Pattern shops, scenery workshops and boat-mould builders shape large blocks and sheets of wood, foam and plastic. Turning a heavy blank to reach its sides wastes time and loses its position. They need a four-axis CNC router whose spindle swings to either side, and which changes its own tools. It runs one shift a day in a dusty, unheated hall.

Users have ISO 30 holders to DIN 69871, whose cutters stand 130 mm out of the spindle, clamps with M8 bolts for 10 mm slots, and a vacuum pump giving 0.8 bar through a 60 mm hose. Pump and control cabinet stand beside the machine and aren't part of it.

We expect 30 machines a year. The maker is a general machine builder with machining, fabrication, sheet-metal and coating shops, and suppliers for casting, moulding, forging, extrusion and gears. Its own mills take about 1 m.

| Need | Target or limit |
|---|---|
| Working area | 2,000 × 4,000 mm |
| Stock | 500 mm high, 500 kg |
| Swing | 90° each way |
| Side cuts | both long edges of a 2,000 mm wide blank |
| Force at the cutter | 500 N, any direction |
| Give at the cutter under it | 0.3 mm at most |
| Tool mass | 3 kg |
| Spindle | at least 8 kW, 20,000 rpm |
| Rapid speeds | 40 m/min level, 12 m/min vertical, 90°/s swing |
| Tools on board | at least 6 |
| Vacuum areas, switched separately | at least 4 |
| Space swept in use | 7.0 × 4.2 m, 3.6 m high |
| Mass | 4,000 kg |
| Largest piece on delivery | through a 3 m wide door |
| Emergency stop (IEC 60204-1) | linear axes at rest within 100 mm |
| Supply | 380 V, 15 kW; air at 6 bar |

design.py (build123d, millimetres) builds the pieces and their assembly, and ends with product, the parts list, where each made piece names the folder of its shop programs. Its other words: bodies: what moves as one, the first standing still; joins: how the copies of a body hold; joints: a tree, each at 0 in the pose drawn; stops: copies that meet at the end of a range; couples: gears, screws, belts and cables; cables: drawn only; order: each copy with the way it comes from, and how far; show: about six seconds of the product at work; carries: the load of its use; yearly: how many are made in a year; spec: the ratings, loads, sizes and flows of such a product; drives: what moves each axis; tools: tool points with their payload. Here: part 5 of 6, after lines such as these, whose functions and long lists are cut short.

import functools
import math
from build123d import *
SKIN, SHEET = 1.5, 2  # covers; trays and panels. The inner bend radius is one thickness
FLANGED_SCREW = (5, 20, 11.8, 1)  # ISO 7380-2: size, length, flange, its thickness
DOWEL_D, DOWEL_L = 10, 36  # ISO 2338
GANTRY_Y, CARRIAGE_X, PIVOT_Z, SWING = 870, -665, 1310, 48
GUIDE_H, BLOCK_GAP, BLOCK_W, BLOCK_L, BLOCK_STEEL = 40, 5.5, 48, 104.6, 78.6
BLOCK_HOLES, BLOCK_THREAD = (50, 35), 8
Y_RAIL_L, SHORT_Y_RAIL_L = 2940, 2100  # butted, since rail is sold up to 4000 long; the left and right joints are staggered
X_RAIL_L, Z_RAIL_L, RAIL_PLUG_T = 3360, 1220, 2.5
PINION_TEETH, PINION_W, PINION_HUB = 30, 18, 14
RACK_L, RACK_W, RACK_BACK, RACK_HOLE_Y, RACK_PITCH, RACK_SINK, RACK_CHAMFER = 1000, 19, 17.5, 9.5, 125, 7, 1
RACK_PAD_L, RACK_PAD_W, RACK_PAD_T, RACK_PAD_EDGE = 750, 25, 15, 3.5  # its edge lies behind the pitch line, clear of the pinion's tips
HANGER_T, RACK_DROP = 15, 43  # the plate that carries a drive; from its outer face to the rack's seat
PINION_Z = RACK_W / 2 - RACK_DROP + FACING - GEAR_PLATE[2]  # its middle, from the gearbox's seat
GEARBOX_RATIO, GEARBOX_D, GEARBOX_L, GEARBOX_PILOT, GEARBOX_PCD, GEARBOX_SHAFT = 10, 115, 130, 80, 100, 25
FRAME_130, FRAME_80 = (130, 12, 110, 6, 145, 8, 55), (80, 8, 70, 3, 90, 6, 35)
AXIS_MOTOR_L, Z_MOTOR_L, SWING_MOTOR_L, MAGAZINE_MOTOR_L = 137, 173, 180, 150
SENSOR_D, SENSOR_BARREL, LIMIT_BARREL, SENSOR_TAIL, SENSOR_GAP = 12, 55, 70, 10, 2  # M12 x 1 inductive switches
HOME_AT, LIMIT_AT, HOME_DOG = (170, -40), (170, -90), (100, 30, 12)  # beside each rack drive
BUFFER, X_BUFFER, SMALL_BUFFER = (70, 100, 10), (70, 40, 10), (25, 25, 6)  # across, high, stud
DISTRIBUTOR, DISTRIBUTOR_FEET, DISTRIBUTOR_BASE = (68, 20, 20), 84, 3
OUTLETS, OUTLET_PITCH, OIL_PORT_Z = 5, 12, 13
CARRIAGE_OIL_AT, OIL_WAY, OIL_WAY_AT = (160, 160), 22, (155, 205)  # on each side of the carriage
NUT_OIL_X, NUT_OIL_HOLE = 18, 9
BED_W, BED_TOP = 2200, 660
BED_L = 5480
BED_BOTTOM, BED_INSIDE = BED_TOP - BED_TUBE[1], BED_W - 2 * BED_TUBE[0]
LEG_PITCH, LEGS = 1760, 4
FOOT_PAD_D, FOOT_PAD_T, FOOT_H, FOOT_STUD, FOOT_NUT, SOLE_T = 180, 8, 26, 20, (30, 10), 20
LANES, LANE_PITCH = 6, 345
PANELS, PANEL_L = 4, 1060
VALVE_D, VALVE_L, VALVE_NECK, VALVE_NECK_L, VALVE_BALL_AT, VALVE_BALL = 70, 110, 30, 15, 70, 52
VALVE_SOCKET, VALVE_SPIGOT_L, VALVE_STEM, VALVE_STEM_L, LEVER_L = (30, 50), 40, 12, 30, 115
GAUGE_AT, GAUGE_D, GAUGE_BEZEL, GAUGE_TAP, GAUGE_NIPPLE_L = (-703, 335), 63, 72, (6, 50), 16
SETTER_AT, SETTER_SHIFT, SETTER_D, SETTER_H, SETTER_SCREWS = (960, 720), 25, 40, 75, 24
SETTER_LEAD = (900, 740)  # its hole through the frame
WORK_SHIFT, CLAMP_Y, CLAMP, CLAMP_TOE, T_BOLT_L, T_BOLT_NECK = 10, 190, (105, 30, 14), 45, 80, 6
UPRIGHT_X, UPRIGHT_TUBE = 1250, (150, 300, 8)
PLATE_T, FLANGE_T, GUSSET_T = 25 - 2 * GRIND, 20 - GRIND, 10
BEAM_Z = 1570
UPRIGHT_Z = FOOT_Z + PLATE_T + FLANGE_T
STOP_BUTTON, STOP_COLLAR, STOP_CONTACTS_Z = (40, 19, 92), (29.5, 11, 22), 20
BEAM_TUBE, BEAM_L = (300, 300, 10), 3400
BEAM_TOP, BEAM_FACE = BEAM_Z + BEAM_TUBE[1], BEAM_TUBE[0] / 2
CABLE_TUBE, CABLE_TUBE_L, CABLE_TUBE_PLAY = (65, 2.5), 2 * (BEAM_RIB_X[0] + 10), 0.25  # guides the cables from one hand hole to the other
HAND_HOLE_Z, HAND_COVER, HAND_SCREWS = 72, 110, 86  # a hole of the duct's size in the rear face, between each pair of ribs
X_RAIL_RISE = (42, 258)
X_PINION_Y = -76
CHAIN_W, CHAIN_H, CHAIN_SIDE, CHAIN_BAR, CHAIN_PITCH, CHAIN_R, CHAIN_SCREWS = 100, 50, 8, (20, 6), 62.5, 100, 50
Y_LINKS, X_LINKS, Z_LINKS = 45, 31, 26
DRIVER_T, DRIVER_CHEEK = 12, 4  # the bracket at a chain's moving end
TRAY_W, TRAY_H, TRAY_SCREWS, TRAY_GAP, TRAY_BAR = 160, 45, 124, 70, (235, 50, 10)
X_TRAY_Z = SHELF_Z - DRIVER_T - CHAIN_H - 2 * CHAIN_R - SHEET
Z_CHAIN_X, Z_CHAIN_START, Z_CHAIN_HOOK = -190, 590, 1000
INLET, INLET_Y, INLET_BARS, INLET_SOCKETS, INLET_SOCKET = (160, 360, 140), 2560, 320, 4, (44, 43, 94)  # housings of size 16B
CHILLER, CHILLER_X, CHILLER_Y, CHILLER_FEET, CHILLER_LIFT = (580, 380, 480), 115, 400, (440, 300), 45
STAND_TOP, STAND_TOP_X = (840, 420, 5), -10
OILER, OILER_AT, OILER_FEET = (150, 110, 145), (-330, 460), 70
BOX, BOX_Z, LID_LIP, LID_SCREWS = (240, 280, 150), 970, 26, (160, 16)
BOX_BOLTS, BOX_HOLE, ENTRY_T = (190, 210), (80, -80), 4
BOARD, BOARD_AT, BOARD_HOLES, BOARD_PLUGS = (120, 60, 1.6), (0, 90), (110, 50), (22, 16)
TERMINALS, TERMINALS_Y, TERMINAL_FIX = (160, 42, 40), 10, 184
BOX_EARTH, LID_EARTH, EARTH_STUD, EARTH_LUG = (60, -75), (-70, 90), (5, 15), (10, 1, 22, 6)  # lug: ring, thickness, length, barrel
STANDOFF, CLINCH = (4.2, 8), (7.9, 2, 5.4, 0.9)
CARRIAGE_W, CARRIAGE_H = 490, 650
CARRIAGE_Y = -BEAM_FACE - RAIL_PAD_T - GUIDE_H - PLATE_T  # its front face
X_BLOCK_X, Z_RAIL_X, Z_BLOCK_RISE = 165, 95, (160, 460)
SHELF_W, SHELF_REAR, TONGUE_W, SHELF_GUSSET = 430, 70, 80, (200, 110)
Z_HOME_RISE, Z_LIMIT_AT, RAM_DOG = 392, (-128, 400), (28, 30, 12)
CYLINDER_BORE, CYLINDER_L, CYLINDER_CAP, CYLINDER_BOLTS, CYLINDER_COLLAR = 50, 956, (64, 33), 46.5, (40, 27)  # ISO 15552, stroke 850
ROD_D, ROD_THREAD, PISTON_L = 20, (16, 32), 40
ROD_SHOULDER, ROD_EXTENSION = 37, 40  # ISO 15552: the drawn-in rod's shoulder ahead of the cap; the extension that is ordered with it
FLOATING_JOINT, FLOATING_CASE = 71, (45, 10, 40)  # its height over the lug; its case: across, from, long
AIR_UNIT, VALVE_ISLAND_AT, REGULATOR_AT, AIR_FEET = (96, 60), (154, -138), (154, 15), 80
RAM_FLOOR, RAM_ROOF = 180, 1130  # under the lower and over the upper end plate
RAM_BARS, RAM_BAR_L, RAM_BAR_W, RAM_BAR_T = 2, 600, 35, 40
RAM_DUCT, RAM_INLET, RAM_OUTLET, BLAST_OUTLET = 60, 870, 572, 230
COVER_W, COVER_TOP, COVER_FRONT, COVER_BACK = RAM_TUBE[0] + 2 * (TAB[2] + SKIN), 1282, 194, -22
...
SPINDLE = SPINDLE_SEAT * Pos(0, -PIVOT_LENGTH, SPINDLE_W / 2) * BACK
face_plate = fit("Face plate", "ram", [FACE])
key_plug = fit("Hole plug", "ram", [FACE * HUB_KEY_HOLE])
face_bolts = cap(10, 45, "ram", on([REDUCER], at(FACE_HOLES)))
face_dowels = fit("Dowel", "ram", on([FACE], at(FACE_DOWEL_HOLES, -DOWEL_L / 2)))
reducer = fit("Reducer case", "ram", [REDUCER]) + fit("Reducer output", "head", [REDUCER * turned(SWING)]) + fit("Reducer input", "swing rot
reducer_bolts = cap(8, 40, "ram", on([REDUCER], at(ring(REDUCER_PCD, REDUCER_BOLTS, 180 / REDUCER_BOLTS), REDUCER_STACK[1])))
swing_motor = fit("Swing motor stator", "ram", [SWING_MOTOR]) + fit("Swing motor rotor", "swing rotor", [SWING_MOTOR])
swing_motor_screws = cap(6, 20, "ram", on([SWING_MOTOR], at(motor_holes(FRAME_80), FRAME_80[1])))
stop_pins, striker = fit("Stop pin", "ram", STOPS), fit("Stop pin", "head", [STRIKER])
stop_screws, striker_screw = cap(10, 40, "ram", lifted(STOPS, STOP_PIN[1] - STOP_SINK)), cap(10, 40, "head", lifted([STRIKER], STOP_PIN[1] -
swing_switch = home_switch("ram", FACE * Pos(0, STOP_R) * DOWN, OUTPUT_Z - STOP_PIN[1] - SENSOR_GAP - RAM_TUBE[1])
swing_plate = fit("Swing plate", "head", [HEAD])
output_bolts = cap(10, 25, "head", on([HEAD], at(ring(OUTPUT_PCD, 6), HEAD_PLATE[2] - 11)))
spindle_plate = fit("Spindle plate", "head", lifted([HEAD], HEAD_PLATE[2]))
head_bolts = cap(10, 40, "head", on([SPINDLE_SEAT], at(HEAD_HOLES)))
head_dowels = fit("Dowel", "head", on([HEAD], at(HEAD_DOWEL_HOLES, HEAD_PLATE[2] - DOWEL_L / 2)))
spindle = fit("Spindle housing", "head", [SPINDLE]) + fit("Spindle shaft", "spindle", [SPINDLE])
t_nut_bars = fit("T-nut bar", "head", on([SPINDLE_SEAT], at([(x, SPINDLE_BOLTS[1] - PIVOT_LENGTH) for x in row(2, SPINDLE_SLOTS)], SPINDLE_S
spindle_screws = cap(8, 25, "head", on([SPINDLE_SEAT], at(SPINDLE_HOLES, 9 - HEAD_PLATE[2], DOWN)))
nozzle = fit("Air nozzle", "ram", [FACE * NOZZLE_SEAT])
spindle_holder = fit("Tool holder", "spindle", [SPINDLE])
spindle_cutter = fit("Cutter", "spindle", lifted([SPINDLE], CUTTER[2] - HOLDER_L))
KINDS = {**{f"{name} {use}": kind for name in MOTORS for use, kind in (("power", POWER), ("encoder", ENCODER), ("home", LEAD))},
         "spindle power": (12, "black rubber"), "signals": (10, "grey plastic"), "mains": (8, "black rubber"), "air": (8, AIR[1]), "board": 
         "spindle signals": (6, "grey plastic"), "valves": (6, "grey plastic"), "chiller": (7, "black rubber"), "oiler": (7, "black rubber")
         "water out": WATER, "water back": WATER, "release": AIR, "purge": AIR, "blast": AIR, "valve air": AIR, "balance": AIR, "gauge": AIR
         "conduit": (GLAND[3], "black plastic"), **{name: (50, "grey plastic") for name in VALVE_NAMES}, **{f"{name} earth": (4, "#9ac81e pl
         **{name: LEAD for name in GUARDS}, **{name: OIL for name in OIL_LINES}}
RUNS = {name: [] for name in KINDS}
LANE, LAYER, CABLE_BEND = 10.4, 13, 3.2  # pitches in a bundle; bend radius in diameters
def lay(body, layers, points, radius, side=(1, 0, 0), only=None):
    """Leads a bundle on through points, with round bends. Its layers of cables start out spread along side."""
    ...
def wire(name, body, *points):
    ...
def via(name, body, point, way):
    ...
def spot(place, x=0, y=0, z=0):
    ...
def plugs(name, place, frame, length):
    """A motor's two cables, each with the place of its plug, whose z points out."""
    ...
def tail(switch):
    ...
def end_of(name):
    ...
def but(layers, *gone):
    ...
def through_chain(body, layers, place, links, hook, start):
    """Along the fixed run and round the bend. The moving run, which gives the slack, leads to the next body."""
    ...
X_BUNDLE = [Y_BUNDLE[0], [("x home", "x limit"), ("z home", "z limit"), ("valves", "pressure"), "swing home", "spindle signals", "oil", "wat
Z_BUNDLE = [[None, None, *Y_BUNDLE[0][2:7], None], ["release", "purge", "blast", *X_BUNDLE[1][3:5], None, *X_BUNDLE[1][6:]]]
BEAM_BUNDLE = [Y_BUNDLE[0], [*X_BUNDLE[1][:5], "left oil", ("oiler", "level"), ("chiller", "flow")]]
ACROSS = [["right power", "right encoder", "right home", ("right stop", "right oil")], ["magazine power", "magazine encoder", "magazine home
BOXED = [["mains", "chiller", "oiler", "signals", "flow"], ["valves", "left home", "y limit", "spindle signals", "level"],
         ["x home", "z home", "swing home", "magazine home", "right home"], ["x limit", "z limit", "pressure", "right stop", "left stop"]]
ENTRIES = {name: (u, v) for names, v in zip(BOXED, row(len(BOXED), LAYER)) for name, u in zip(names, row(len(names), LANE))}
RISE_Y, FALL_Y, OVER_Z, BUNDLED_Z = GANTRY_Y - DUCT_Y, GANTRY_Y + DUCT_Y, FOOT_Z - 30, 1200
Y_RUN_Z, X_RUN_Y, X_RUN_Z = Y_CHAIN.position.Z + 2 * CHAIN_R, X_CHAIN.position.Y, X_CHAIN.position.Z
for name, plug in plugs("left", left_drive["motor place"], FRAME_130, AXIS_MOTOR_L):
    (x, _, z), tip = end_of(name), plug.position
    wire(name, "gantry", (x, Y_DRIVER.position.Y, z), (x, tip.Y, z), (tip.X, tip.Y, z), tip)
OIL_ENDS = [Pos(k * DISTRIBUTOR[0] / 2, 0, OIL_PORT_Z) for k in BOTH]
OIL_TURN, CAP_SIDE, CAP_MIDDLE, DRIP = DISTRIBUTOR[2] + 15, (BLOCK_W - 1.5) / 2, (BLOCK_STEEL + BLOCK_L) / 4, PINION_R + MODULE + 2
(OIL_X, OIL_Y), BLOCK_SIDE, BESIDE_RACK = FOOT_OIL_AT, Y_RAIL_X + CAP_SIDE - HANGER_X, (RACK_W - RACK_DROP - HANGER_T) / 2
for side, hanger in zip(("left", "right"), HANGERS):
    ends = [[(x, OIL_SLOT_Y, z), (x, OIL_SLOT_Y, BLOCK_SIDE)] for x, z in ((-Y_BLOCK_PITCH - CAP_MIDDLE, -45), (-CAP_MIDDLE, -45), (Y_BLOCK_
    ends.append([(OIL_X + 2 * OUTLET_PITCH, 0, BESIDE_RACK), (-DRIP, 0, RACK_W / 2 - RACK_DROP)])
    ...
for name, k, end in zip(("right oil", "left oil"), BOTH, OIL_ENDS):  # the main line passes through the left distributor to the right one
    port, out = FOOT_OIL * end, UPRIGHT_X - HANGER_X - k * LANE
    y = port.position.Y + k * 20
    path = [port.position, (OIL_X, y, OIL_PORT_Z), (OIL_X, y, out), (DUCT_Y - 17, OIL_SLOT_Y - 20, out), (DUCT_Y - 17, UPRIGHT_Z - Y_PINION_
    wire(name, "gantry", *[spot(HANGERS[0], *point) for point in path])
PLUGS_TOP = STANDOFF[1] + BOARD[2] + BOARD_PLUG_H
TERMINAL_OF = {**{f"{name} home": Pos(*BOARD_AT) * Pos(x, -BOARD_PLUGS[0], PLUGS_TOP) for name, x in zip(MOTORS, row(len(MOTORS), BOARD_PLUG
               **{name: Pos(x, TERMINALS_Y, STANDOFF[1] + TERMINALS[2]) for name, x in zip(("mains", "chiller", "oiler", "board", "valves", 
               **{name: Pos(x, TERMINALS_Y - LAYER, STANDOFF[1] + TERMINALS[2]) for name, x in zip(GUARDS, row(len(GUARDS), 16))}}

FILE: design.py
for k, names in enumerate(BOXED):
    for name in names:
        pole, out, u, v = TERMINAL_OF[name].position, 95 + LAYER * k, ENTRIES[name][0], ENTRIES[name][1] + BOX_HOLE[1]
        inside = [spot(JUNCTION, *pole), spot(JUNCTION, pole.X, pole.Y, out), spot(JUNCTION, u, v, out)]
        x, y, z = spot(JUNCTION, u, v, LAYER * (k - 5))
        if RUNS[name]:
            lane = end_of(name)
            wire(name, "gantry", lane, (lane.X, lane.Y, z), (lane.X, y, z), *inside[::-1])
        elif name in ("left home", "y limit"):
            switch, x = (tail(y_limit), x + LAYER / 2) if name == "y limit" else (tail(left_drive["switch"]), x)
            down = RISE_Y - 1.2 * LAYER
            wire(name, "gantry", *inside, (x, y, z), (x, down, z), (x, down, OVER_Z), (x, switch.Y, OVER_Z), (x, switch.Y, switch.Z), switch)
        elif name == "left stop":
            behind = spot(STOP_BOXES[0], z=-30)
            wire(name, "gantry", *inside, (x, y, z), (x, y, BOX_Z), (x, behind.Y, BOX_Z + 130), behind, spot(STOP_BOXES[0], z=STOP_CONTACTS_Z))
        else:
            wire(name, "gantry", *inside, (x, y, z), (x, y, BOX_Z))
wire("board", "gantry", *[spot(JUNCTION, 0, y, z) for y, z in ((TERMINALS_Y, STANDOFF[1] + TERMINALS[2]), (TERMINALS_Y, 80), (BOARD_AT[1] + BOARD_PLUGS[0], 80),
    (BOARD_AT[1] + BOARD_PLUGS[0], PLUGS_TOP))])

BARREL, RAIL_SIDE = (0, EARTH_LUG[2], EARTH_LUG[3] / 2), (TERMINALS_Y - TERMINALS[1] / 2, STANDOFF[1] + TERMINALS[2] / 2)
via("gantry earth", "gantry", spot(BOX_LUG, *BARREL), ABOVE)
via("gantry earth", "gantry", spot(JUNCTION, BOX_EARTH[0], *RAIL_SIDE), ABOVE)
lug, pole = spot(LID_STUD * Pos(0, 0, SKIN), *BARREL), spot(JUNCTION, LID_EARTH[0], *RAIL_SIDE)
wire("lid earth", "gantry", lug, (lug.X, lug.Y, pole.Z - 25), pole - (0, 0, 25), pole)

# ---------------------------------------------------------------- through the beam to the right foot and the magazine
TUBE_Z, UP_Y, IN_BEAM = TUBE_MIDDLE.position.Z, RISE_Y - 2 * LAYER, BEAM_Z + 40
lay("gantry", ACROSS, [(-UPRIGHT_X, UP_Y, BUNDLED_Z), (-UPRIGHT_X, UP_Y, IN_BEAM), (-UPRIGHT_X, GANTRY_Y, TUBE_Z), (UPRIGHT_X, GANTRY_Y, TUBE_Z), (UPRIGHT_X, FALL_Y, IN_BEAM),
                       (UPRIGHT_X, FALL_Y, ARM_AXIS + 130)], 50)
(x, y, _), behind = end_of("right stop"), spot(STOP_BOXES[1], z=-30)
wire("right stop", "gantry", (x, y, ARM_AXIS - 50), (x, y, ARM_AXIS - 80), behind + (0, 0, 50), behind, spot(STOP_BOXES[1], z=STOP_CONTACTS_Z))
(x, y, _), port = end_of("right oil"), (HANGERS[1] * FOOT_OIL * OIL_ENDS[1]).position
wire("right oil", "gantry", (x, y, UPRIGHT_Z), (x, y, port.Z + 20), port + (45, 0, 20), port + (0, 0, 20), port)
for name, plug in plugs("right", right_drive["motor place"], FRAME_130, AXIS_MOTOR_L):
    (x, y, _), tip, front = end_of(name), plug.position, spot(plug, z=50)
    wire(name, "gantry", (x, y, UPRIGHT_Z), (x, y, OVER_Z), (front.X, front.Y, OVER_Z), front, tip)
(x, y, _), switch = end_of("right home"), tail(right_drive["switch"])
wire("right home", "gantry", (x, y, UPRIGHT_Z), (x, y, OVER_Z), (x, switch.Y, OVER_Z), (x, switch.Y, switch.Z), switch)
ARM_MIDDLE, MOTOR_X, ON_DECK = GANTRY_Y + ARM_Y, MAGAZINE_MOTOR.position.X, ARM_Z + ARM_T + 6
lay("gantry", ACROSS[1:], [(UPRIGHT_X + UPRIGHT_TUBE[0] / 2 - 10, ARM_MIDDLE, ARM_AXIS), (MOTOR_X, ARM_MIDDLE, ARM_AXIS), (MOTOR_X, ARM_MIDDLE - 110, ARM_AXIS),
                           (MOTOR_X, ARM_MIDDLE - 200, ON_DECK), (MOTOR_X, DECK.position.Y + 240, ON_DECK)], 45, BEHIND)
for name, plug in plugs("magazine", MAGAZINE_MOTOR, FRAME_80, MAGAZINE_MOTOR_L):
    via(name, "gantry", plug.position, AHEAD)
switch = tail(magazine_switch)
wire("magazine home", "gantry", switch + (0, 200, 35), switch + (0, 0, 35), switch)

# ---------------------------------------------------------------- left upright, X tray, chiller and oiler
lay("gantry", BEAM_BUNDLE, [(-UPRIGHT_X, RISE_Y, BUNDLED_Z), (-UPRIGHT_X, RISE_Y, X_RUN_Z), (-UPRIGHT_X, X_RUN_Y, X_RUN_Z), (-650, X_RUN_Y, X_RUN_Z)], 80, WEST)
OVER_TRAY, BEHIND_STAND, BESIDE_STAND = X_TRAY_Z + TRAY_H + 40, STAND.position.Y + STAND_TOP[1] / 2 + 30, STAND_TOP_X - STAND_TOP[0] / 2 - 30
CHILLER_PORTS = {name: spot(CHILLER_PLACE, x, CHILLER[1] / 2, 110) for name, x in (("flow", -270), ("chiller", -250), ("water back", -215), ("water out", -185))}
OILER_PORTS = {name: spot(OILER_PLACE, -OILER[0] / 2, y, 60) for name, y in (("level", 35), ("oiler", 20), ("oil", -20), ("left oil", -35))}
for k, name in enumerate(("chiller", "flow")):
    (_, y, z), port, x, over = end_of(name), CHILLER_PORTS[name], -560 - LANE * k, OVER_TRAY + LAYER * k
    wire(name, "gantry", (-640, y, z), (x, y, z), (x, y, over), (x, BEHIND_STAND, over), (port.X, BEHIND_STAND, over), (port.X, BEHIND_STAND, port.Z), port)
for k, name in enumerate(("oiler", "level", "left oil")):
    (_, y, z), port, x = end_of(name), OILER_PORTS[name], BESIDE_STAND - LANE * k
    wire(name, "gantry", (-640, y, z), (x, y, z), (x, y, OVER_TRAY), (x, port.Y, OVER_TRAY), (x, port.Y, port.Z), port)
for k, name in enumerate(("water back", "water out")):
    port, x, y, z = CHILLER_PORTS[name], -300 - LANE * k, X_RUN_Y + LANE * (3.5 - k), OVER_TRAY + LAYER * (k + 1)
    wire(name, "gantry", port, (port.X, BEHIND_STAND, port.Z), (port.X, BEHIND_STAND, z), (x, BEHIND_STAND, z), (x, y, z), (-240, y, z))
port = OILER_PORTS["oil"]
wire("oil", "gantry", port, (BESIDE_STAND + 10, port.Y, port.Z), (BESIDE_STAND + 10, port.Y, OVER_TRAY), (BESIDE_STAND + 10, X_RUN_Y + 15, OVER_TRAY), (-300, X_RUN_Y + 15, OVER_TRAY))
through_chain("gantry", X_BUNDLE, X_CHAIN, X_LINKS, X_HOOK, -60)

# ---------------------------------------------------------------- carriage
LANE_X_AT, TOP_RUN_Z, CLIMB_Y = CARRIAGE_X + Z_CHAIN_X, X_RUN_Z + 2 * CHAIN_R, GANTRY_Y + BEAM_FACE + 18
SHELF_TOP, FIXED_RUN_Y = SHELF.position.Z, Z_CHAIN.position.Y
OVER_SHELF, MID_SHELF = SHELF_TOP + SHELF_GUSSET[1] + 25, GANTRY_Y + 60
lay("carriage", X_BUNDLE, [(CARRIAGE_X, X_RUN_Y, TOP_RUN_Z), (LANE_X_AT, X_RUN_Y, TOP_RUN_Z), (LANE_X_AT, X_RUN_Y - 80, TOP_RUN_Z)], 80, BEHIND)
lay("carriage", X_BUNDLE, [(LANE_X_AT, CLIMB_Y + 50, TOP_RUN_Z), (LANE_X_AT, CLIMB_Y, TOP_RUN_Z), (LANE_X_AT, CLIMB_Y, SHELF_TOP + 15)], 50, WEST)
for name, plug in plugs("x", x_drive["motor place"], FRAME_130, AXIS_MOTOR_L):
    lane, tip = end_of(name), plug.position
    wire(name, "carriage", lane, (lane.X, lane.Y, tip.Z), (tip.X, lane.Y, tip.Z), tip)
ISLAND, REGULATOR = SHELF * Pos(*VALVE_ISLAND_AT), SHELF * Pos(*REGULATOR_AT)
for name, port in (("air", spot(REGULATOR, -27, 0, 45)), ("valves", spot(ISLAND, -29, 0, 60)), ("pressure", spot(REGULATOR, -27, 15, 33))):
    lane, x = end_of(name), port.X - 4 * KINDS[name][0]
    wire(name, "carriage", lane, (lane.X, lane.Y, port.Z), (x, lane.Y, port.Z), (x, port.Y, port.Z), port)
lay("carriage", X_BUNDLE, [(LANE_X_AT, CLIMB_Y, OVER_SHELF - 50), (LANE_X_AT, CLIMB_Y, OVER_SHELF), (LANE_X_AT, MID_SHELF, OVER_SHELF)], 50, WEST,
    but(X_BUNDLE, "x power", "x encoder", "air", "valves", "pressure"))
for name, switch in (("x home", tail(x_drive["switch"])), ("x limit", tail(x_limit))):
    lane = end_of(name)
    wire(name, "carriage", lane, (lane.X, switch.Y, lane.Z), switch + (0, 0, 25), switch)
for name, switch in (("z home", tail(z_switch)), ("z limit", tail(z_limit))):
    lane, behind = end_of(name), switch + (0, 17, 0)
    wire(name, "carriage", lane, (lane.X, behind.Y, lane.Z), behind, switch)
wire("valve air", "carriage", spot(REGULATOR, 0, -27, 15), spot(ISLAND, 0, AIR_UNIT[1] / 2, 15))
port, inlet_port = spot(REGULATOR, 27, 0, 45), spot(CYLINDER, CYLINDER_CAP[0] / 2 + 24, 0, CYLINDER_CAP[1] / 2)
wire("balance", "carriage", port, port + (22, 0, 0), (port.X + 22, port.Y, inlet_port.Z), (inlet_port.X + 22, port.Y - 100, inlet_port.Z), inlet_port + (22, 0, 0), inlet_port)
for name, x, u, rise in zip(Z_BUNDLE[1], row(3, 20), row(8, LANE), row(3, 8, 38)):
    port, y = spot(ISLAND, x, 0, 75), FIXED_RUN_Y - LAYER / 2
    wire(name, "carriage", port, port + (0, 0, rise), (port.X, y, port.Z + rise), (LANE_X_AT - u, y, port.Z + rise), (LANE_X_AT - u, y, OVER_SHELF + 20))
lay("carriage", Z_BUNDLE, [(LANE_X_AT, FIXED_RUN_Y + 50, OVER_SHELF), (LANE_X_AT, FIXED_RUN_Y, OVER_SHELF), (LANE_X_AT, FIXED_RUN_Y, OVER_SHELF + 50)], 50, WEST,
    but(Z_BUNDLE, "release", "purge", "blast"))
through_chain("carriage", Z_BUNDLE, Z_CHAIN, Z_LINKS, Z_HOOK, -20)

# ---------------------------------------------------------------- oil on the carriage: one line to each block, one to the ball nut, and one that drips on the pinion
(OIL_X, OIL_Y), (WAY_X, WAY_Y), MAIN_Z, TURN_Z = CARRIAGE_OIL_AT, OIL_WAY_AT, -PLATE_T - OIL_PORT_Z, -PLATE_T - OIL_TURN
lane, edge, over = end_of("oil"), -(SHELF_W + CARRIAGE_W) / 4, SHELF_TOP + 90 - BEAM_Z
wire("oil", "carriage", lane, lane - (0, 30, 0), *[spot(CARRIAGE, *point) for point in (
    (edge, over, CARRIAGE_Y + 30), (edge, over, MAIN_Z), (edge, OIL_Y, MAIN_Z), (-OIL_X - DISTRIBUTOR[0] / 2, OIL_Y, MAIN_Z))])
wire("oil link", "carriage", *[spot(CARRIAGE, k * (OIL_X - DISTRIBUTOR[0] / 2), OIL_Y, MAIN_Z) for k in BOTH])
PINION_AT, UNDER_SHELF = CARRIAGE_Y - X_PINION_Y, SHELF_TOP + BESIDE_RACK - BEAM_Z
TO_PINION = [(60, WAY_Y, MAIN_Z), (60, UNDER_SHELF, MAIN_Z), (60, UNDER_SHELF, PINION_AT), (DRIP, BEAM_TUBE[1] + RACK_PAD_T + RACK_W / 2, PINION_AT)]
TO_NUT = [(NUT_OIL_X, WAY_Y, MAIN_Z), (*NUT_OIL, MAIN_Z), (*NUT_OIL, NUT_AHEAD - BALL_NUT_FLANGE[2] / 2)]
TO_Z_BLOCKS = [[(WAY_X - 5, WAY_Y, TURN_Z), (WAY_X - 5, WAY_Y, 17), (Z_RAIL_X + CAP_SIDE, WAY_Y, 17)],
               [(WAY_X + 5, WAY_Y, TURN_Z), (WAY_X + 5, WAY_Y, 17), *[(x, Z_BLOCK_RISE[1] - CAP_MIDDLE, 17) for x in (WAY_X + 5, Z_RAIL_X + CAP_SIDE)]]]
TO_X_BLOCKS = [[(X_BLOCK_X + CAP_MIDDLE, rise - k * (CAP_SIDE + gap), -PLATE_T - GUIDE_H / 2) for gap in (30, 0)] for k, rise in zip(BOTH, X_RAIL_RISE)]
for side, k, last in zip(("left", "right"), BOTH, (TO_PINION, TO_NUT)):
    for n, (outlet, end) in enumerate(zip(row(OUTLETS, OUTLET_PITCH, OIL_X), [last, *TO_Z_BLOCKS, *TO_X_BLOCKS])):
        path = [(outlet, OIL_Y, -PLATE_T - DISTRIBUTOR[2]), (outlet, OIL_Y, TURN_Z), *end]
        wire(f"{side} carriage oil {n}", "carriage", *[spot(CARRIAGE, k * x, y, z) for x, y, z in path])

# ---------------------------------------------------------------- ram and spindle
MOVING_RUN_Y, INLET_Z = FIXED_RUN_Y - 2 * CHAIN_R, PIVOT_Z + RAM_INLET
lay("ram", Z_BUNDLE, [(LANE_X_AT, MOVING_RUN_Y, CHAIN_LUG_PLACE.position.Z), (LANE_X_AT, MOVING_RUN_Y, INLET_Z), (LANE_X_AT + 100, MOVING_RUN_Y, INLET_Z)], 65, WEST)


def along_ram(name, x, z, *more):
    """Turns in the ram's tube, and runs up or down it to the height z."""
    lane = end_of(name)
    wire(name, "ram", lane, (CARRIAGE_X + x, lane.Y, lane.Z), (CARRIAGE_X + x, lane.Y, PIVOT_Z + z), *more)


for (name, plug), x in zip(plugs("z", Z_MOTOR, FRAME_130, Z_MOTOR_L), (-14, 8)):
    along_ram(name, x, COVER_TOP + 5)
    via(name, "ram", plug.position + (x, -55, -40), ABOVE)
    via(name, "ram", plug.position, BEHIND)
for (name, plug), x in zip(plugs("swing", SWING_MOTOR, FRAME_80, SWING_MOTOR_L), (8, 18)):
    along_ram(name, x, RAM_FLOOR - 5)
    via(name, "ram", plug.position, BELOW)
along_ram("swing home", 0, STOP_R, tail(swing_switch))
along_ram("blast", -70, BLAST_OUTLET + 60, spot(RAM, -70, RAM_MIDDLE[1], BLAST_OUTLET), spot(RAM, -COVER_W / 2 - 10, RAM_MIDDLE[1], BLAST_OUTLET))
barb = spot(FACE * NOZZLE_SEAT, 0, -NOZZLE_BARB, NOZZLE_BASE / 2)
via("blast", "ram", spot(RAM, -COVER_W / 2 - 100, RAM_MIDDLE[1], BLAST_OUTLET - 120), BELOW)
wire("blast", "ram", barb + (-70, 40, 60), barb + (-70, 40, 0), barb + (0, 40, 0), barb)
for name, (x, z) in zip(("spindle power", "release", "purge", "spindle signals", "water out", "water back"), [(0, -8), (-6.5, 9.5), (6.5, 9.5), (0, 3.5), (-LANE, 0), (LANE, 0)]):
    along_ram(name, x, RAM_OUTLET + z, spot(CONDUIT, x, z))
via("conduit", "ram", spot(CONDUIT, z=GLAND[2]), AHEAD)
via("conduit", "ram", spot(CONDUIT, 65, -250, 400), BELOW)
via("conduit", "head", spot(SPINDLE, 0, -SPINDLE_W / 2 - SPINDLE_BOX[1], SPINDLE_INLET), BEHIND)

# ---------------------------------------------------------------- under the table
for name, valve, lane in zip(VALVE_NAMES, VALVES, LANE_PIPES):
    via(name, "bed", spot(valve, z=-VALVE_L - VALVE_SPIGOT_L), BEHIND)
    via(name, "bed", lane.position, BEHIND)
stem, nipple = spot(GAUGE, z=-48), spot(GAUGE_NIPPLE, z=GAUGE_NIPPLE_L)
wire("gauge", "bed", stem, (stem.X, nipple.Y, stem.Z), (nipple.X, nipple.Y, stem.Z), nipple)
(x, z), port, beside = SETTER_LEAD, spot(INLET_PLACE, INLET[0] / 2 - 30, 0, 30), 20 - BED_INSIDE / 2
side = spot(SETTER * SETTER_SEAT, -SETTER_D / 2, 0, z - SETTER_AT[1])
wire("setter", "bed", side, (x, side.Y, z), (x, 260, z), (x, 260, BED_TOP + 30), (-beside, 320, BED_TOP + 10), (beside, 320, BED_TOP + 10), (beside, 320, port.Z),
    (beside, port.Y, port.Z), port)
lug, port = spot(BED_LUG, *BARREL), port + (0, -20, 30)
wire("bed earth", "bed", lug, (lug.X, port.Y, lug.Z), (lug.X, port.Y, port.Z), port)
CABLES = [{"d": d, "finish": finish, "through": RUNS[name]} for name, (d, finish) in KINDS.items()]


# ================================================================ pieces
GREY, WHITE = "#62667e paint", "#eceeed paint"
STEEL, SHEET_STEEL, ALLOY = "mild steel S235", "steel DC01", "aluminium 6061-T6"


def made(material, finish, *names):
    return {name: {"folder": name.lower().replace(" ", "_").replace("-", "_"), "material": material, "finish": finish} for name in names}


def bought(name, material, finish, grams, tapped=None):
    return {"bought": name, "material": material, "finish": finish, "grams": grams, **({"threads": tapped} if tapped else {})}


def servo(name, rating, grams, finish="black paint"):
    return {f"{name} motor stator": bought(rating, "aluminium", finish, 0.75 * grams), f"{name} motor rotor": bought(rating, "steel", "bright steel", 0.25 * grams)}


def chain(axis, links):
    name = f"cable chain 38 x 84, R100, {links} links, end brackets with steel nuts and tie combs"
    return {f"{axis} chain": bought(name, "PA6-GF30", "black plastic", 115 * links, threads(CHAIN_NUTS, 6, CHAIN_BAR[1])),
            f"{axis} chain driver": bought(name, "PA6-GF30", "black plastic", 95, threads(DRIVER_HOLES, 6, DRIVER_T))}


def stud(size, length, pitch=None, top=0):
    return threads(at([(0, 0)], top), size, length, pitch, male=True)


def tapped_nut(size, high, pitch):
    return threads(at([(0, 0)], high), size, high, pitch)


GUIDEWAY = "profile rail and carriage 25, long, preloaded, 32.7 kN"
GEARBOX, BALL_SCREW = "planetary gearbox 115, 10:1, 150 N m, with clamp hub", "ball screw and nut 32 x 10, thread 935 long, 47.1 kN"
CYCLOIDAL, ROTARY = "cycloidal reducer 40E, 121:1, 412 N m, sealed, with clamp hub", "rotary platform gearbox 130, 18:1, 60 N m, with clamp hub"
ELECTROSPINDLE = "tool-changing spindle motor 9 kW 380 V, 24000 rpm, ISO 30, water-cooled, with drawbar clamp and switches"
AIR_CYLINDER, BALL_VALVE = f"ISO 15552 air cylinder 50 x 850, rod extended by {ROD_EXTENSION}, 990 N pull at 6 bar", "angle ball valve DN 40, PVC, panel mount, with lever"
WATER_CHILLER = "spindle water chiller 230 V 600 W, with thermostat and flow switch"
FIXED_PAIR, TAIL_BEARING = "angular contact ball bearing 7205-2RS, 25 x 52 x 15, sealed and greased, matched pair", "ball bearing 6205-2RS, 25 x 52 x 15, sealed and greased"
STOP_STATION = "emergency stop station 68 x 68, 40 mm head, 2 NC, IP65"
PIECES = {
    **made(STEEL, GREY, "Side beam", "End beam", "Leg", "Sole", "Cross tie", "Side tie", "Cross member", "Frame side", "Frame front", "Frame rear", "Bearer",
           "Runner", "Edge runner", "Joint bar", "Y rail pad", "Y rack pad", "Y stop pad", "Home dog", "Tray bar", "Tab"),
    **made(STEEL, "black paint", "Y stop foot", "Y stop post", "Y stop gusset", "Bump plate"),
    **made(SHEET_STEEL, GREY, "Y tray", "Valve panel"),
    **made("aluminium 6063-T6", "aluminium", "T-slot strip"),
    **made("PVC", "#c4c5c3 plastic", "Vacuum panel"),
    **made("PVC", "grey plastic", "Lane pipe", "Riser", "Manifold", "Valve stub"),
    **made("acrylic", "#d6d61e plastic", "Valve dial"),
    **made(STEEL, WHITE, "Setter bracket", "Foot plate", "Hanger", "Hanger rib", "Jack block", "Chain hook", "Base flange", "Left upright", "Right upright", "Base gusset", "Cap gusset",
           "Cap flange", "Beam pad", "Beam", "Beam rib", "Cable tube", "Beam end", "Horn heel", "X rail pad", "X rack pad", "Chiller bracket", "Chiller shelf", "Arm pad",
           "Arm flange", "Arm stub", "Stub cap", "Arm deck", "Arm web", "Arm rib", "Carriage plate", "Carriage rib", "Drive shelf", "Shelf gusset", "Cylinder shelf",
           "Ram tube", "Ram floor", "Ram roof", "Z rail bar", "Ram dog", "Cheek", "Rod lug", "Chain lug", "Cover pad", "Apron pad"),
    "Gantry dog": made(STEEL, WHITE, "Home dog")["Home dog"],
    "Gantry tray bar": made(STEEL, WHITE, "Tray bar")["Tray bar"],
    **made(SHEET_STEEL, WHITE, "Foot cover", "X tray", "Hand hole cover", "Junction box", "Junction end", "Junction lid", "Guard lid", "Guard band", "Ram cover", "Ram apron"),
    **made(ALLOY, "anodised aluminium", "Gearbox plate", "Nut housing", "Motor stand", "Face plate", "Swing plate", "Spindle plate", "Carousel hub", "Carousel disc"),
    **made(STEEL, "blackened steel", "Bearing plate", "Bearing cap", "Screw support", "Stop pin", "Index pin"),
    **made("acetal (POM)", "white plastic", "Tool fork"),
    **made("FR4", "green plastic", "Sensor board"),
    **made(STEEL, "zinc steel", "Pinion washer"),
    **made(SHEET_STEEL, "zinc steel", "Fork plate", "Support shim"),
    **{name: bought(GUIDEWAY, "bearing steel", "ground steel", 3.21 * length)
       for name, length in (("Y rail", Y_RAIL_L), ("Short Y rail", SHORT_Y_RAIL_L), ("X rail", X_RAIL_L), ("Z rail", Z_RAIL_L))},
    "Rail plug": bought("push-in hole plug for size 25 rail", "acetal (POM)", "grey plastic", 0.3),
    "Guide block": bought(GUIDEWAY, "bearing steel", "ground steel", 690, threads(at(corners(*BLOCK_HOLES), GUIDE_H), 6, BLOCK_THREAD)),
    "Rack": bought("helical rack, module 1.5, 1000 long, hardened and ground", "steel C45", "grey steel", 2530),
    "Pinion": bought("helical pinion, module 1.5, 30 teeth, keyed bore 25, hardened and ground", "case-hardening steel 16MnCr5", "grey steel", 270),
    "Gearbox case": bought(GEARBOX, "steel", "blackened steel", 4600, threads(at(ring(GEARBOX_PCD, 4, 45), 0, DOWN) + at(motor_holes(FRAME_130), GEARBOX_L), 8, 18)),
    "Gearbox output": bought(GEARBOX, "steel", "bright steel", 1700, threads(at([(0, 0)], PINION_Z - PINION_W / 2 + 1, DOWN), 8, 19)),
    "Gearbox input": bought(GEARBOX, "steel", "bright steel", 450),
    **servo("Axis", "AC servo motor 850 W 380 V, 5.4 N m, 3000 rpm, with 20-bit encoder", 5600),
    **servo("Z", "AC servo motor 850 W 380 V, 5.4 N m, 3000 rpm, with 20-bit encoder and 24 V brake", 7500),
    **servo("Swing", "AC servo motor 750 W 380 V, 2.4 N m, 3000 rpm, with 20-bit multi-turn absolute encoder and 24 V brake", 3400),
    **servo("Magazine", "AC servo motor 750 W 380 V, 2.4 N m, 3000 rpm, with 20-bit encoder", 2700, "#7d7f96 paint"),
    "Ball screw": bought(BALL_SCREW, "bearing steel", "bright steel", 5800, stud(JOURNAL, JOURNAL_L - 2 * BEARING_W + 2, 1.5, JOURNAL_L)),
    "Ball nut": bought(BALL_SCREW, "bearing steel", "grey steel", 935),
    "Fixed bearing inner ring": bought(FIXED_PAIR, "bearing steel", "bright steel", 45),
    "Fixed bearing outer ring": bought(FIXED_PAIR, "bearing steel", "bright steel", 85),
    "Tail bearing inner ring": bought(TAIL_BEARING, "bearing steel", "bright steel", 45),
    "Tail bearing outer ring": bought(TAIL_BEARING, "bearing steel", "bright steel", 85),
    "Lock nut": bought("bearing lock nut KMK 5, M25 x 1.5, with locking insert", "steel", "blackened steel", 30, tapped_nut(JOURNAL, LOCK_NUT[1], 1.5)),
    "Circlip": {**bought("shaft circlip DIN 471 25 x 1.2", "spring steel", "blackened steel", 2), "flexible": True},
    "Coupling": bought("backlash-free jaw coupling 55 x 66 with clamp hubs, bores 19 and 20, 35 N m", "aluminium", "aluminium", 350),
    "Cylinder body": bought(AIR_CYLINDER, "aluminium", "anodised aluminium", 2900, threads(at(corners(CYLINDER_BOLTS, CYLINDER_BOLTS), 0, DOWN), 8, 18)),
    "Cylinder rod": bought(AIR_CYLINDER, "steel C45", "chrome", 2500, stud(*ROD_THREAD, 1.5)),
    "Floating joint": bought("floating joint M16 x 1.5 for a cylinder rod, 10 kN, takes up 1 mm and 4 degrees", "steel", "blackened steel", 650,
                             stud(*ROD_THREAD, 1.5) + threads(at([(0, 0)], FLOATING_JOINT), *ROD_THREAD, 1.5)),
    "Reducer case": bought(CYCLOIDAL, "steel", "blackened steel", 4200),

    "Reducer output": bought(CYCLOIDAL, "steel", "grey steel", 4800, threads(at(ring(OUTPUT_PCD, 6), sum(REDUCER_STACK[1:])), 10, 20)),
    "Reducer input": bought(CYCLOIDAL, "steel", "bright steel", 300),
    "Spindle housing": bought(ELECTROSPINDLE, "aluminium", "aluminium", 23000),
    "Spindle shaft": bought(ELECTROSPINDLE, "steel", "bright steel", 6000),
    "T-nut bar": bought("T-nut bar for the spindle's slots, 3 x M8", "steel", "blackened steel", 230, threads(T_BAR_HOLES, 8, SPINDLE_SLOT[3] - 1.5)),
    "Tool holder": bought("collet chuck ISO 30 DIN 69871 with ER32 spring collet, clamp nut and pull stud", "steel", "bright steel", 700),
    "Cutter": bought("carbide-tipped router cutter 12 x 100", "steel", "grey steel", 70),
    "Air nozzle": bought("jointed air nozzle 1/4 inch, 280 long, M8 stud", "acetal (POM)", "#3535b5 plastic", 45, stud(8, 12)),
    "Platform case": bought(ROTARY, "aluminium", "#7d7f96 paint", 1700, threads(PLATFORM_MOTOR_HOLES, 6, 14)),
    "Platform output": bought(ROTARY, "steel", "grey steel", 2300, threads(at(ring(HUB_PCD, 6), -PLATFORM_OUT[1], DOWN), 8, 22)),
    "Platform input": bought(ROTARY, "steel", "bright steel", 150),
    **chain("Y", Y_LINKS), **chain("X", X_LINKS), **chain("Z", Z_LINKS),
    "Proximity switch": bought("inductive proximity switch M12 x 1, 4 mm range, PNP, 24 V 10 mA", "brass", "nickel", 40, stud(SENSOR_D, SENSOR_BARREL, 1, SENSOR_BARREL)),
    "Limit switch": bought("inductive proximity switch M12 x 1, long, 4 mm range, PNP, NC, 24 V 10 mA", "brass", "nickel", 48, stud(SENSOR_D, LIMIT_BARREL, 1, LIMIT_BARREL)),
    "Stop box": bought(STOP_STATION, "ABS", "grey plastic", 71),
    "Stop box lid": bought(STOP_STATION, "ABS", "yellow plastic", 40),
    "Stop button": bought(STOP_STATION, "PA6", "red plastic", 28),
    "Buffer": bought("cellular polyurethane crash buffer 70 x 100, 450 J, M10 stud", "TPU", "black rubber", 260, stud(BUFFER[2], BUFFER[2] + 2)),
    "X buffer": bought("cellular polyurethane crash buffer 70 x 40, 190 J, M10 stud", "TPU", "black rubber", 140, stud(X_BUFFER[2], X_BUFFER[2] + 2)),
    "Small buffer": bought("rubber bump stop 25 x 25, M6 stud", "rubber", "black rubber", 22, stud(SMALL_BUFFER[2], SMALL_BUFFER[2] + 2)),
    "Levelling foot": bought("machine levelling foot M20, base 180, 2000 kg", "steel", "zinc steel", 1750, stud(FOOT_STUD, 3 * FOOT_STUD - FOOT_H + FOOT_NUT[1] + 1, top=3 * FOOT_STUD)),
    "Valve body": bought(BALL_VALVE, "PVC", "grey plastic", 380, stud(VALVE_NECK, VALVE_NECK_L, 1.5, VALVE_NECK_L)),
    "Valve plug": bought(BALL_VALVE, "PVC", "red plastic", 90, threads(at([(0, 0)], VALVE_STEM_L - 0.5), 5, 14)),
    "Valve lever": bought("valve lever, 8 square, with blue grip", "steel", "#2c36a8 plastic", 70),
    "Valve nut": bought("panel nut M30 x 1.5", "brass", "#6b3a22 plastic", 30, tapped_nut(VALVE_NECK, 8, 1.5)),
    "Lane cap": bought("PVC solvent cap 1 1/2 inch", "PVC", "grey plastic", 40),
    "Manifold cap": bought("PVC solvent cap 2 inch", "PVC", "grey plastic", 55),
    "Lane saddle": bought("PVC solvent saddle 1 1/2 inch, with 3/4 inch socket", "PVC", "grey plastic", 35),
    "Manifold saddle": bought("PVC solvent saddle 2 inch, with 1 1/4 inch socket", "PVC", "grey plastic", 60),
    "Lane strap": bought("one-hole pipe strap for 1 1/2 inch pipe, M6", "steel", "zinc steel", 40),
    "Manifold strap": bought("one-hole pipe hanger for 2 inch pipe, M6", "steel", "zinc steel", 50),
    "Port sleeve": bought("push-in pipe seal for 3/4 inch pipe in a 33 hole", "rubber EPDM", "black rubber", 7),
    "Suction elbow": bought("PVC solvent elbow 2 inch with hose tail", "PVC", "grey plastic", 200),
    "Vacuum gauge": bought("panel vacuum gauge 63, -1 to 0 bar, with spring clip", "steel", "white plastic", 160),
    "Tool setter": bought("tool-length setter 40 x 75, 24 V 10 mA", "steel", "#e4e0cc paint", 450, threads(at(SETTER_HOLES, 0, DOWN), 5, 12)),
    "Connector box": bought("connector box with four keyed heavy-duty sockets 16B (6 poles 35 A and 32 poles 16 A at 500 V, 72 and 40 poles 10 A) and air coupling",
                            "aluminium", "grey paint", 5200),
    "Terminal rail": bought("double-deck terminal blocks 2.5 mm2, 40 poles with earth, on 35 mm rail", "PA6 V0", "grey plastic", 380),
    "Chiller case": bought(WATER_CHILLER, "steel", WHITE, 29000, threads(at(CHILLER_HOLES, 0, DOWN), 6, 14)),
    "Chiller bezel": bought(WATER_CHILLER, "ABS", "#5a5aa8 plastic", 300),
    "Chiller display": bought(WATER_CHILLER, "PC", "black plastic", 100),
    "Chiller door": bought(WATER_CHILLER, "ABS", "#5a5aa8 plastic", 400),
    "Oiler": bought("automatic oiler 1.5 l, 230 V 30 W, with level switch", "PC", "#55588f plastic", 2600, threads(at(OILER_HOLES, 0, DOWN), 6, 14)),
    "Oil distributor": bought("metering oil distributor, 5 outlets for 4 mm tube, with blanking plugs", "brass", "brass", 190),
    "Valve island": bought("valve island, three solenoid valves 24 V 3 W", "aluminium", "black plastic", 520),
    "Air regulator": bought("relieving air regulator with gauge, 0 to 8 bar, and 24 V pressure switch", "aluminium", "aluminium", 450),
    "Conduit gland": bought("conduit gland M40 x 1.5", "PA6", "black plastic", 45, stud(GLAND[0], SKIN + GLAND_NUT[1] + 2, 1.5)),
    "Gland nut": bought("gland lock nut M40 x 1.5", "PA6", "black plastic", 8, tapped_nut(GLAND[0], GLAND_NUT[1], 1.5)),
    "Workpiece": {**bought("block of modelling board, part-machined", "modelling board", "white plastic", 4500), "prop": True},
    "Strap clamp": bought("strap clamp with heel for M8", "steel", "zinc steel", 380),
    "T-bolt": bought("T-slot bolt M8 x 80 for a 10 slot", "steel", "blackened steel", 45, stud(8, 40, top=T_BOLT_L)),
    "Grommet": bought("push-in cable grommet for a 10 hole", "rubber", "black rubber", 1),
    "Duct grommet": bought("push-in cable grommet for a 90 hole", "rubber", "black rubber", 10),
    "Port plug": bought("vacuum table port plug, tapered, for a 23 bore", "rubber", "#c4c5c3 plastic", 7),
    "Gauge nipple": bought("PVC solvent hose nipple 6", "PVC", "grey plastic", 1),
    "Earth lug": bought("crimp ring terminal M5, 6 mm2", "copper", "tin", 2),
    "Lock washer": bought("spring lock washer M5, DIN 127 B, 5.1 x 9.2 x 1.2", "spring steel", "zinc steel", 0.4),
    "Earth stud": bought("flush self-clinching stud M5 x 15", "steel", "zinc steel", 2, stud(EARTH_STUD[0], EARTH_STUD[1] - SKIN, top=EARTH_STUD[1])),
    "Large grommet": bought("push-in cable grommet for a 60 hole", "rubber", "black rubber", 7),
    "Entry plate": bought("push-in cable entry plate for an 80 hole, IP65, sealing and gripping 20 leads", "rubber", "grey plastic", 35),
    "Lid gasket": bought("self-adhesive foam seal 10 x 4.5, EPDM", "foam", "black rubber", 7),
    "Hole plug": bought("push-in plug for a 9.5 hole", "rubber", "black rubber", 0.7),
    "Flanged screw M5x20": bought("flanged button head screw ISO 7380-2 M5 x 20", "steel", "zinc steel", 3.8, stud(*FLANGED_SCREW[:2])),
    **{name: {"bought": size} for name, size in (("Washer M10", "ISO7089 M10"), ("Nut M8", "ISO4032 M8"), ("Switch nut", "ISO4035 M12x1"), ("Rod nut", "ISO4032 M16x1.5"),
                                                 ("Rod lock nut", "ISO4035 M16x1.5"), ("Washer M12", "ISO7089 M12"), ("Nut M5", "ISO4032 M5"), ("Foot nut", "ISO4035 M20"),
                                                 ("Dowel", f"ISO2338 {DOWEL_D}x{DOWEL_L}"), ("Standoff", "STANDOFF M3x8"), ("Clinch nut", "CLINCH M4"))},
    **{name: {"bought": f"{standard} {name.split()[-1]}"} for name in PLACES
       for kind, standard in (("Cap screw", "ISO4762"), ("Button screw", "ISO7380"), ("Hex screw", "ISO4017")) if name.startswith(kind)},
}
for name, seats, thick in (("Hanger", at([HOME_AT, LIMIT_AT]), HANGER_T), ("Drive shelf", on([SHELF_DRIVE], at([HOME_AT, LIMIT_AT])), HANGER_T),
                           ("Carriage plate", at([(0, Z_HOME_RISE), Z_LIMIT_AT]), PLATE_T), ("Face plate", at([(0, STOP_R)], FACE_PLATE[2]), FACE_PLATE[2]),
                           ("Arm deck", at([MAGAZINE_HOME], ARM_T), ARM_T)):
    PIECES[name]["threads"] = threads(seats, SENSOR_D, thick, 1)  # for the home and limit switches


# ================================================================ joins; welds are MAG fillets, and TIG on the guard and the junction box
def pairs(kind, many, few):
    """Joins the first copies to the second ones, shared out in their order."""
    return [[name, few[k * len(few) // len(many)], kind] for k, name in enumerate(many)]


def every(kind, first, second):
    return [[a, b, kind] for a in first for b in second]


# Every screw and nut on a moving body goes in with medium thread locker, which isn't listed as a join
DRIVES = [left_drive, right_drive, x_drive]
JOINS = [
    *every("weld", side_beams, end_beams), *pairs("weld", legs, side_beams), *pairs("weld", soles, legs), *every("weld", cross_members, side_beams),
    *pairs("weld", cross_ties, legs[:LEGS][::-1]), *pairs("weld", cross_ties, legs[LEGS:]),
    *[[tie, legs[k + k // (LEGS - 1) + step], "weld"] for k, tie in enumerate(side_ties) for step in (0, 1)],
    *pairs("weld", frame_sides, side_beams), *every("weld", frame_sides, frame_ends), *every("weld", bearers, frame_sides), *pairs("weld", frame_ends[:1], end_beams[:1]),
    *every("weld", runners, frame_ends), *every("weld", runners[:-2], bearers), *pairs("weld", runners[-2:], frame_sides),
    *pairs("weld", joint_bars, [frame_ends[0], *bearers[1::2], frame_ends[1]]),
    *pairs("weld", y_stop_pads, side_beams[::-1] + side_beams), *pairs("weld", y_limit_dogs, side_beams[:1]),
    *pairs("weld", y_rail_pads, side_beams), *pairs("weld", y_rack_pads, side_beams), *pairs("weld", y_dogs, side_beams),
    *pairs("weld", y_tray_bars[:3], side_ties[1:2]), *pairs("weld", y_tray_bars[3:], side_ties[:1]), *pairs("weld", tabs, [legs[LEGS - 1], legs[LEGS]]),
    *pairs("weld", hangers, foot_plates), *pairs("weld", hanger_ribs, foot_plates), *pairs("weld", hanger_ribs, hangers),
    *pairs("weld", [drive["jack block"][0] for drive in DRIVES], hangers + drive_shelf),
    *pairs("weld", base_flanges, uprights), *pairs("weld", cap_flanges, uprights), *pairs("weld", base_gussets, uprights), *pairs("weld", base_gussets, base_flanges),
    *pairs("weld", cap_gussets, uprights), *pairs("weld", cap_gussets, cap_flanges), *pairs("weld", arm_pad, uprights[1:]), *pairs("weld", arm_flanges + stub_cap, arm_stub),
    *pairs("weld", beam_pads + beam_ribs + beam_ends + x_rail_pads + x_rack_pads + x_dog + x_limit_dogs + horn_heels + x_tray_bars + chiller_brackets, beam),
    *pairs("weld", horn_heels, beam_ends), *every("weld", cable_tube, beam_ribs[:2]), *pairs("weld", junction_ends, junction_box), *pairs("weld", chiller_brackets, chiller_shelf),
    *pairs("weld", stub_cap + arm_webs + arm_ribs, arm_deck), *pairs("weld", arm_webs, stub_cap), *pairs("weld", guard_band, guard_lid),
    *pairs("weld", drive_shelf + shelf_gussets + cylinder_shelf + carriage_ribs, carriage_plate), *pairs("weld", shelf_gussets, drive_shelf),
    *pairs("weld", carriage_ribs[1:], cylinder_shelf), *pairs("weld", ram_dogs, z_rail_bars[:RAM_BARS]),
    *pairs("weld", ram_floor + ram_roof + z_rail_bars + rod_lug + chain_lug + cover_pads, ram_tube), *pairs("weld", cheeks, ram_floor), *pairs("weld", cheeks, z_rail_bars[1::RAM_BARS]),
    *pairs("weld", apron_pads[::2] + apron_pads[1::2], cheeks), *pairs("weld", y_stop_posts, y_stop_feet),
    *pairs("weld", y_stop_gussets, y_stop_feet), *pairs("weld", y_stop_gussets, y_stop_posts),
    *pairs("glue", risers, lane_saddles), *pairs("glue", lane_saddles, lane_pipes), *pairs("glue", lane_caps, lane_pipes), *pairs("glue", lid_gasket, junction_lid),
    *pairs("glue", valve_stubs, valve_bodies), *pairs("glue", valve_stubs, manifold_saddles), *pairs("glue", manifold_saddles + manifold_cap + suction_elbow + gauge_nipple, manifold),
    *pairs("press", port_sleeves, vacuum_panels), *pairs("press", port_sleeves, risers),
    *pairs("clamp", gauge, valve_panel),
    # Dowels (m6 in H7), bearing journals (k5), clinch fasteners, grommets, and rail and port plugs are bought with their interference, and drawn at nominal size
    *pairs("press", base_dowels, foot_plates), *pairs("press", cap_dowels, beam_pads), *pairs("press", roof_dowels, ram_roof), *pairs("press", face_dowels, cheeks),
    *pairs("press", head_dowels, swing_plate), *pairs("press", standoffs + clinch_nuts, junction_box),
    *pairs("press", fixed_inner + tail_bearing[:1], ball_screw[:1]), *pairs("press", grommets, frame_ends[:1]), *pairs("press", entry_plate, uprights[:1]),
    *pairs("press", foot_grommets, foot_plates), *pairs("press", beam_grommet, beam), *pairs("press", tube_grommets, cable_tube),
    *pairs("press", stop_box_grommets, uprights), *pairs("press", key_plug, face_plate),
    *[join for rails, _, caps in (long_rails, short_rails) for join in pairs("press", caps, rails)], *pairs("press", x_rail_plugs, x_rails), *pairs("press", z_rail_plugs, z_rails),
    *pairs("press", ram_grommets, ram_tube), *pairs("press", port_plugs, risers), *pairs("press", lid_stud, junction_lid),
    *[[drive["gearbox"][2], drive["motor"][1], "clamp"] for drive in DRIVES], [reducer[2], swing_motor[1], "clamp"], [platform[2], magazine_motor[1], "clamp"],

    *every("clamp", coupling, [ball_screw[0], z_motor[1]]), *pairs("clamp", spindle_cutter, spindle_holder),
    *pairs("clamp", spindle_holder, spindle[1:]),
    *pairs("snap", parked_holders, forks[:EMPTY_POCKET] + forks[EMPTY_POCKET + 1:]),
]


# ================================================================ order of assembly
def way_of(place, local=ABOVE):
    return tuple(round(v, 6) + 0.0 for v in (place * Pos(*local)).position - place.position)


def first(names):
    return [{"put": names}]


def put(names, way, travel):
    return [{"put": names, "from": list(way), "travel": travel}]


def each(names, way, travel):
    return [step for name in names for step in put([name], way, travel)]


def axial(names, travel, local=ABOVE):
    """Each copy comes in along an axis of its own; those that come the same way go in one step."""
    ways = {}
    for name in names:
        ways.setdefault(way_of(WHERE[name], local), []).append(name)
    return [step for way, alike in ways.items() for step in put(alike, way, travel)]


def by_turns(names, travel):
    """Pieces that are butted in a row: first every other one, then the rest."""
    return axial(names[::2], travel) + axial(names[1::2], travel)


def screw_in(names):
    return axial(names, int(names[0].split("x")[-1].split("-")[0]) + 5)


def group(name, *steps):
    return [{"group": name, "steps": [step for part in steps for step in part]}]


def fit_switch(switch):
    return axial(switch[:1], LIMIT_BARREL) + axial(switch[1:], LIMIT_BARREL)


def fit_drive(name, drive):
    """Built on the bench, passed through the window clear of the rack, then pushed into mesh by the jack screw."""
    out, away = Vector(way_of(drive["frame"])), Vector(way_of(drive["frame"], AHEAD))
    return (group(name, first(drive["gearbox"]), put(drive["plate"], -out, 70), screw_in(drive["gearbox screws"]), put(drive["pinion"], -out, 40), put(drive["end washer"], -out, 10),
                  screw_in(drive["end screw"]), put(drive["motor"], out, 70), screw_in(drive["motor screws"]))
            + [{"put": [f"@{name}"], "path": [list(away * 5), list(out * 80)]}] + put(drive["washers"], out, 20) + screw_in(drive["plate screws"])
            + group(f"{name} jack", first(drive["jack screw"]), put(drive["jack nut"], -away, 50)) + put([f"@{name} jack"], away, 45) + fit_switch(drive["switch"]))


def fit_foot(k, side, drive):
    return (group(f"{side} foot", first(foot_plates[k:k + 1]), put(hangers[k:k + 1], BELOW, 50), put(hanger_ribs[2 * k:2 * k + 2], BELOW, 50), axial(drive["jack block"], 30),
                  put(y_blocks[3 * k:3 * k + 3] + foot_grommets[k:k + 1], BELOW, 50), screw_in(foot_screws[12 * k:12 * k + 12]),
                  axial(bump_plates[2 * k:2 * k + 2], 30), screw_in(bump_screws[4 * k:4 * k + 4]),
                  axial(foot_distributors[k:k + 1], 30), screw_in(foot_distributor_screws[2 * k:2 * k + 2])) + put([f"@{side} foot"], AHEAD, 1200))


def fit_upright(k, side, more=()):
    return (group(f"{side} upright", first(uprights[k:k + 1]), put(base_flanges[k:k + 1], BELOW, 30), put(cap_flanges[k:k + 1], ABOVE, 30),
                  axial(base_gussets[2 * k:2 * k + 2], 100, EAST), axial(cap_gussets[4 * k:4 * k + 4], 60, EAST), *more) + put([f"@{side} upright"], ABOVE, 100))


ORDER = [
    *group("bed frame", first(side_beams), axial(end_beams, 250, BEHIND), put(legs, BELOW, 50), put(soles, BELOW, 30), put(cross_ties, BELOW, 200), put(side_ties, BELOW, 200),
           put(cross_members, ABOVE, 200), put(y_stop_pads, ABOVE, 30), axial(y_dogs + y_limit_dogs, 30), put(frame_sides, ABOVE, 130), put(frame_ends, ABOVE, 130),
           put(bearers, ABOVE, 130), put(y_tray_bars, WEST, 30), put(tabs, AHEAD, 50), by_turns(y_rail_pads, 30), by_turns(y_rack_pads, 30), put(runners, ABOVE, 30),
           put(joint_bars, ABOVE, 30),
           *[group(foot, first([foot]), put([lock], ABOVE, 50)) + put([f"@{foot}"], BELOW, 60) for foot, lock in zip(levelling_feet, foot_nuts)]),
    *first(["@bed frame"]),
    *each(y_rails, ABOVE, 30), *screw_in(y_rail_screws), *axial(y_rail_plugs, 10), *by_turns(y_racks, 30), *screw_in(y_rack_screws),
    *fit_foot(0, "left", left_drive), *fit_foot(1, "right", right_drive),
    *[step for k, (foot, post, rib) in enumerate(zip(y_stop_feet, y_stop_posts, y_stop_gussets), 1)
      for step in group(f"stop {k}", first([foot]), each([post, rib], ABOVE, 30)) + put([f"@stop {k}"], way_of(WHERE[foot], AHEAD), 200)],
    *[{"put": half, "path": [[0, 0, 40], [0, k * 250, 0]]} for k, half in zip(BOTH, (y_stop_screws[:8], y_stop_screws[8:]))], *axial(y_buffers, 20),
    *group("valve panel", first(valve_panel), put(valve_bodies + valve_plugs, BEHIND, 50), put(valve_dials, AHEAD, 40), put(valve_nuts, AHEAD, 40), put(valve_levers, AHEAD, 20),
           screw_in(lever_screws), put(gauge, AHEAD, 60), put(valve_stubs, ABOVE, 40), group("header", first(manifold), axial(manifold_saddles + gauge_nipple, 40)),
           [{"put": ["@header"], "path": [[0, 0, 30], [0, 150, 0]]}], axial(manifold_cap + suction_elbow, 40)),
    *put(["@valve panel"], AHEAD, 250), *screw_in(valve_panel_screws), *put(manifold_straps, BELOW, 90), *screw_in(manifold_strap_screws),
    *[step for k in range(LANES) for step in group(f"lane {k + 1}", first(lane_pipes[k:k + 1]), axial(lane_caps[k:k + 1] + lane_saddles[PANELS * k:PANELS * (k + 1)], 40))
      + [{"put": [f"@lane {k + 1}"], "path": [[0, 0, -140], [0, BED_L, 0]]}]],
    *put(lane_straps, BELOW, 60), *screw_in(lane_strap_screws), *put(risers, ABOVE, 300),
    *axial(grommets, 10), *put(strips, ABOVE, 30), *screw_in(strip_screws), *[step for k in range(PANELS) for step in put(vacuum_panels[k::PANELS], ABOVE, 30)],
    *screw_in(panel_screws), *put(port_sleeves, ABOVE, 30), *put(port_plugs, ABOVE, 25),
    *group("setter", first(setter_bracket), put(setter, ABOVE, 20), screw_in(setter_screws)), *put(["@setter"], AHEAD, 50), *screw_in(setter_fixings),
    *put(y_tray, ABOVE, 50), *screw_in(y_tray_screws), *put(inlet, WEST, 200), *screw_in(inlet_screws), *each(bed_lug, ABOVE, 20), *screw_in(bed_earth_screw),
    *fit_drive("left drive", left_drive), *fit_drive("right drive", right_drive), *fit_switch(y_limit),
    *put(base_dowels, ABOVE, 30), *fit_upright(0, "left"), *fit_upright(1, "right", [put(arm_pad, EAST, 30)]), *screw_in(base_bolts),
    *axial(stop_boxes, 30), *screw_in(stop_box_screws), *axial(stop_box_grommets, 30), *put(stop_box_lids + stop_buttons, BEHIND, 30),
    *group("beam", first(beam), put(beam_ribs[:1], WEST, 600), put(beam_ribs[1:2], EAST, 600), put(cable_tube, WEST, BEAM_L), put(beam_ribs[2:3], WEST, 600),
           put(beam_ribs[3:], EAST, 600), put(beam_ends[:1], WEST, 30), put(beam_ends[1:], EAST, 30), put(beam_pads, BELOW, 30), put(x_dog + x_limit_dogs + horn_heels, ABOVE, 30),
           put(x_tray_bars + chiller_brackets, BEHIND, 30), put(chiller_shelf, ABOVE, 30), by_turns(x_rail_pads, 30), by_turns(x_rack_pads, 30), put(cap_dowels, BELOW, 30),
           [{"put": [name], "path": [[k * (UPRIGHT_X - CABLE_TUBE_L / 2), 0, 0], [0, 0, HAND_HOLE_Z], [0, BEAM_TUBE[0], 0]]} for k, name in zip(BOTH, tube_grommets)],
           put(hand_covers, BEHIND, 20), screw_in(hand_cover_screws), put(beam_grommet, BEHIND, 20)),
    *put(["@beam"], ABOVE, 100), {"put": cap_bolts, "path": [[0, 0, -100], [0, -1200, 0]]},
    *put(x_rails, AHEAD, 30), *screw_in(x_rail_screws), *axial(x_rail_plugs, 10), *each(x_racks, ABOVE, 30), *screw_in(x_rack_screws), *put(x_blocks, WEST, 1400), *axial(x_buffers, 20),
    *put(x_tray, ABOVE, 100), *screw_in(x_tray_screws), *put(x_chain + x_driver, ABOVE, 300), *screw_in(x_chain_screws),
    *group("carriage frame", first(carriage_plate), put(drive_shelf, BEHIND, 30), put(shelf_gussets, ABOVE, 30), put(x_drive["jack block"], ABOVE, 30), put(cylinder_shelf, AHEAD, 30),
           put(carriage_ribs, AHEAD, 30), axial(carriage_distributors, 30), screw_in(carriage_distributor_screws)),
    *group("z screw", first(ball_screw), put(nut_housing, ABOVE, 560), screw_in(ball_nut_screws), put(bearing_plate, ABOVE, 100), put(upper_buffers, BELOW, 20),
           put([fixed_inner[0], fixed_outer[0]], ABOVE, 100), put([fixed_inner[1], fixed_outer[1]], ABOVE, 100), put(lock_nut, ABOVE, 70), put(bearing_cap, ABOVE, 70),
           screw_in(bearing_cap_screws), put(coupling, ABOVE, 50), put(tail_bearing, BELOW, 30), put(circlip, BELOW, 15)),
    *group("swing drive", first(face_plate), put(reducer, AHEAD, 40), screw_in(reducer_bolts), put(swing_motor, BEHIND, 50), screw_in(swing_motor_screws),
           axial(key_plug, 15), put(stop_pins, AHEAD, 20), screw_in(stop_screws), fit_switch(swing_switch)),  # the reducer's collar is clamped before its key hole is plugged
    *group("z axis", first(ram_tube), put(ram_floor, BELOW, 30), put(ram_roof, ABOVE, 30), put(cheeks, BELOW, 30), by_turns(z_rail_bars, 30), put(rod_lug, EAST, 30),
           put(chain_lug + ram_dogs, WEST, 30), axial(cover_pads + apron_pads + ram_grommets, 20),
           put(z_rails, BEHIND, 30), screw_in(z_rail_screws), axial(z_rail_plugs, 10), put(z_blocks, BELOW, 1100),
           put(roof_dowels, ABOVE, 30), [{"put": ["@z screw"], "path": [[0, 0, 25], [0, 200, 0]]}], screw_in(roof_bolts),
           group("support", first(support), put(lower_buffers, ABOVE, 20)), put(["@support"], BELOW, 60), put(support_shim, BELOW, 30), screw_in(support_screws),
           put(motor_stand, ABOVE, 120), put(z_motor, ABOVE, 70), screw_in(z_motor_screws), put(face_dowels, AHEAD, 30), put(["@swing drive"], AHEAD, 220), screw_in(face_bolts),
           put(["@carriage frame"], BEHIND, 250), screw_in(z_block_screws), screw_in(housing_screws), fit_switch(z_switch), fit_switch(z_limit)),
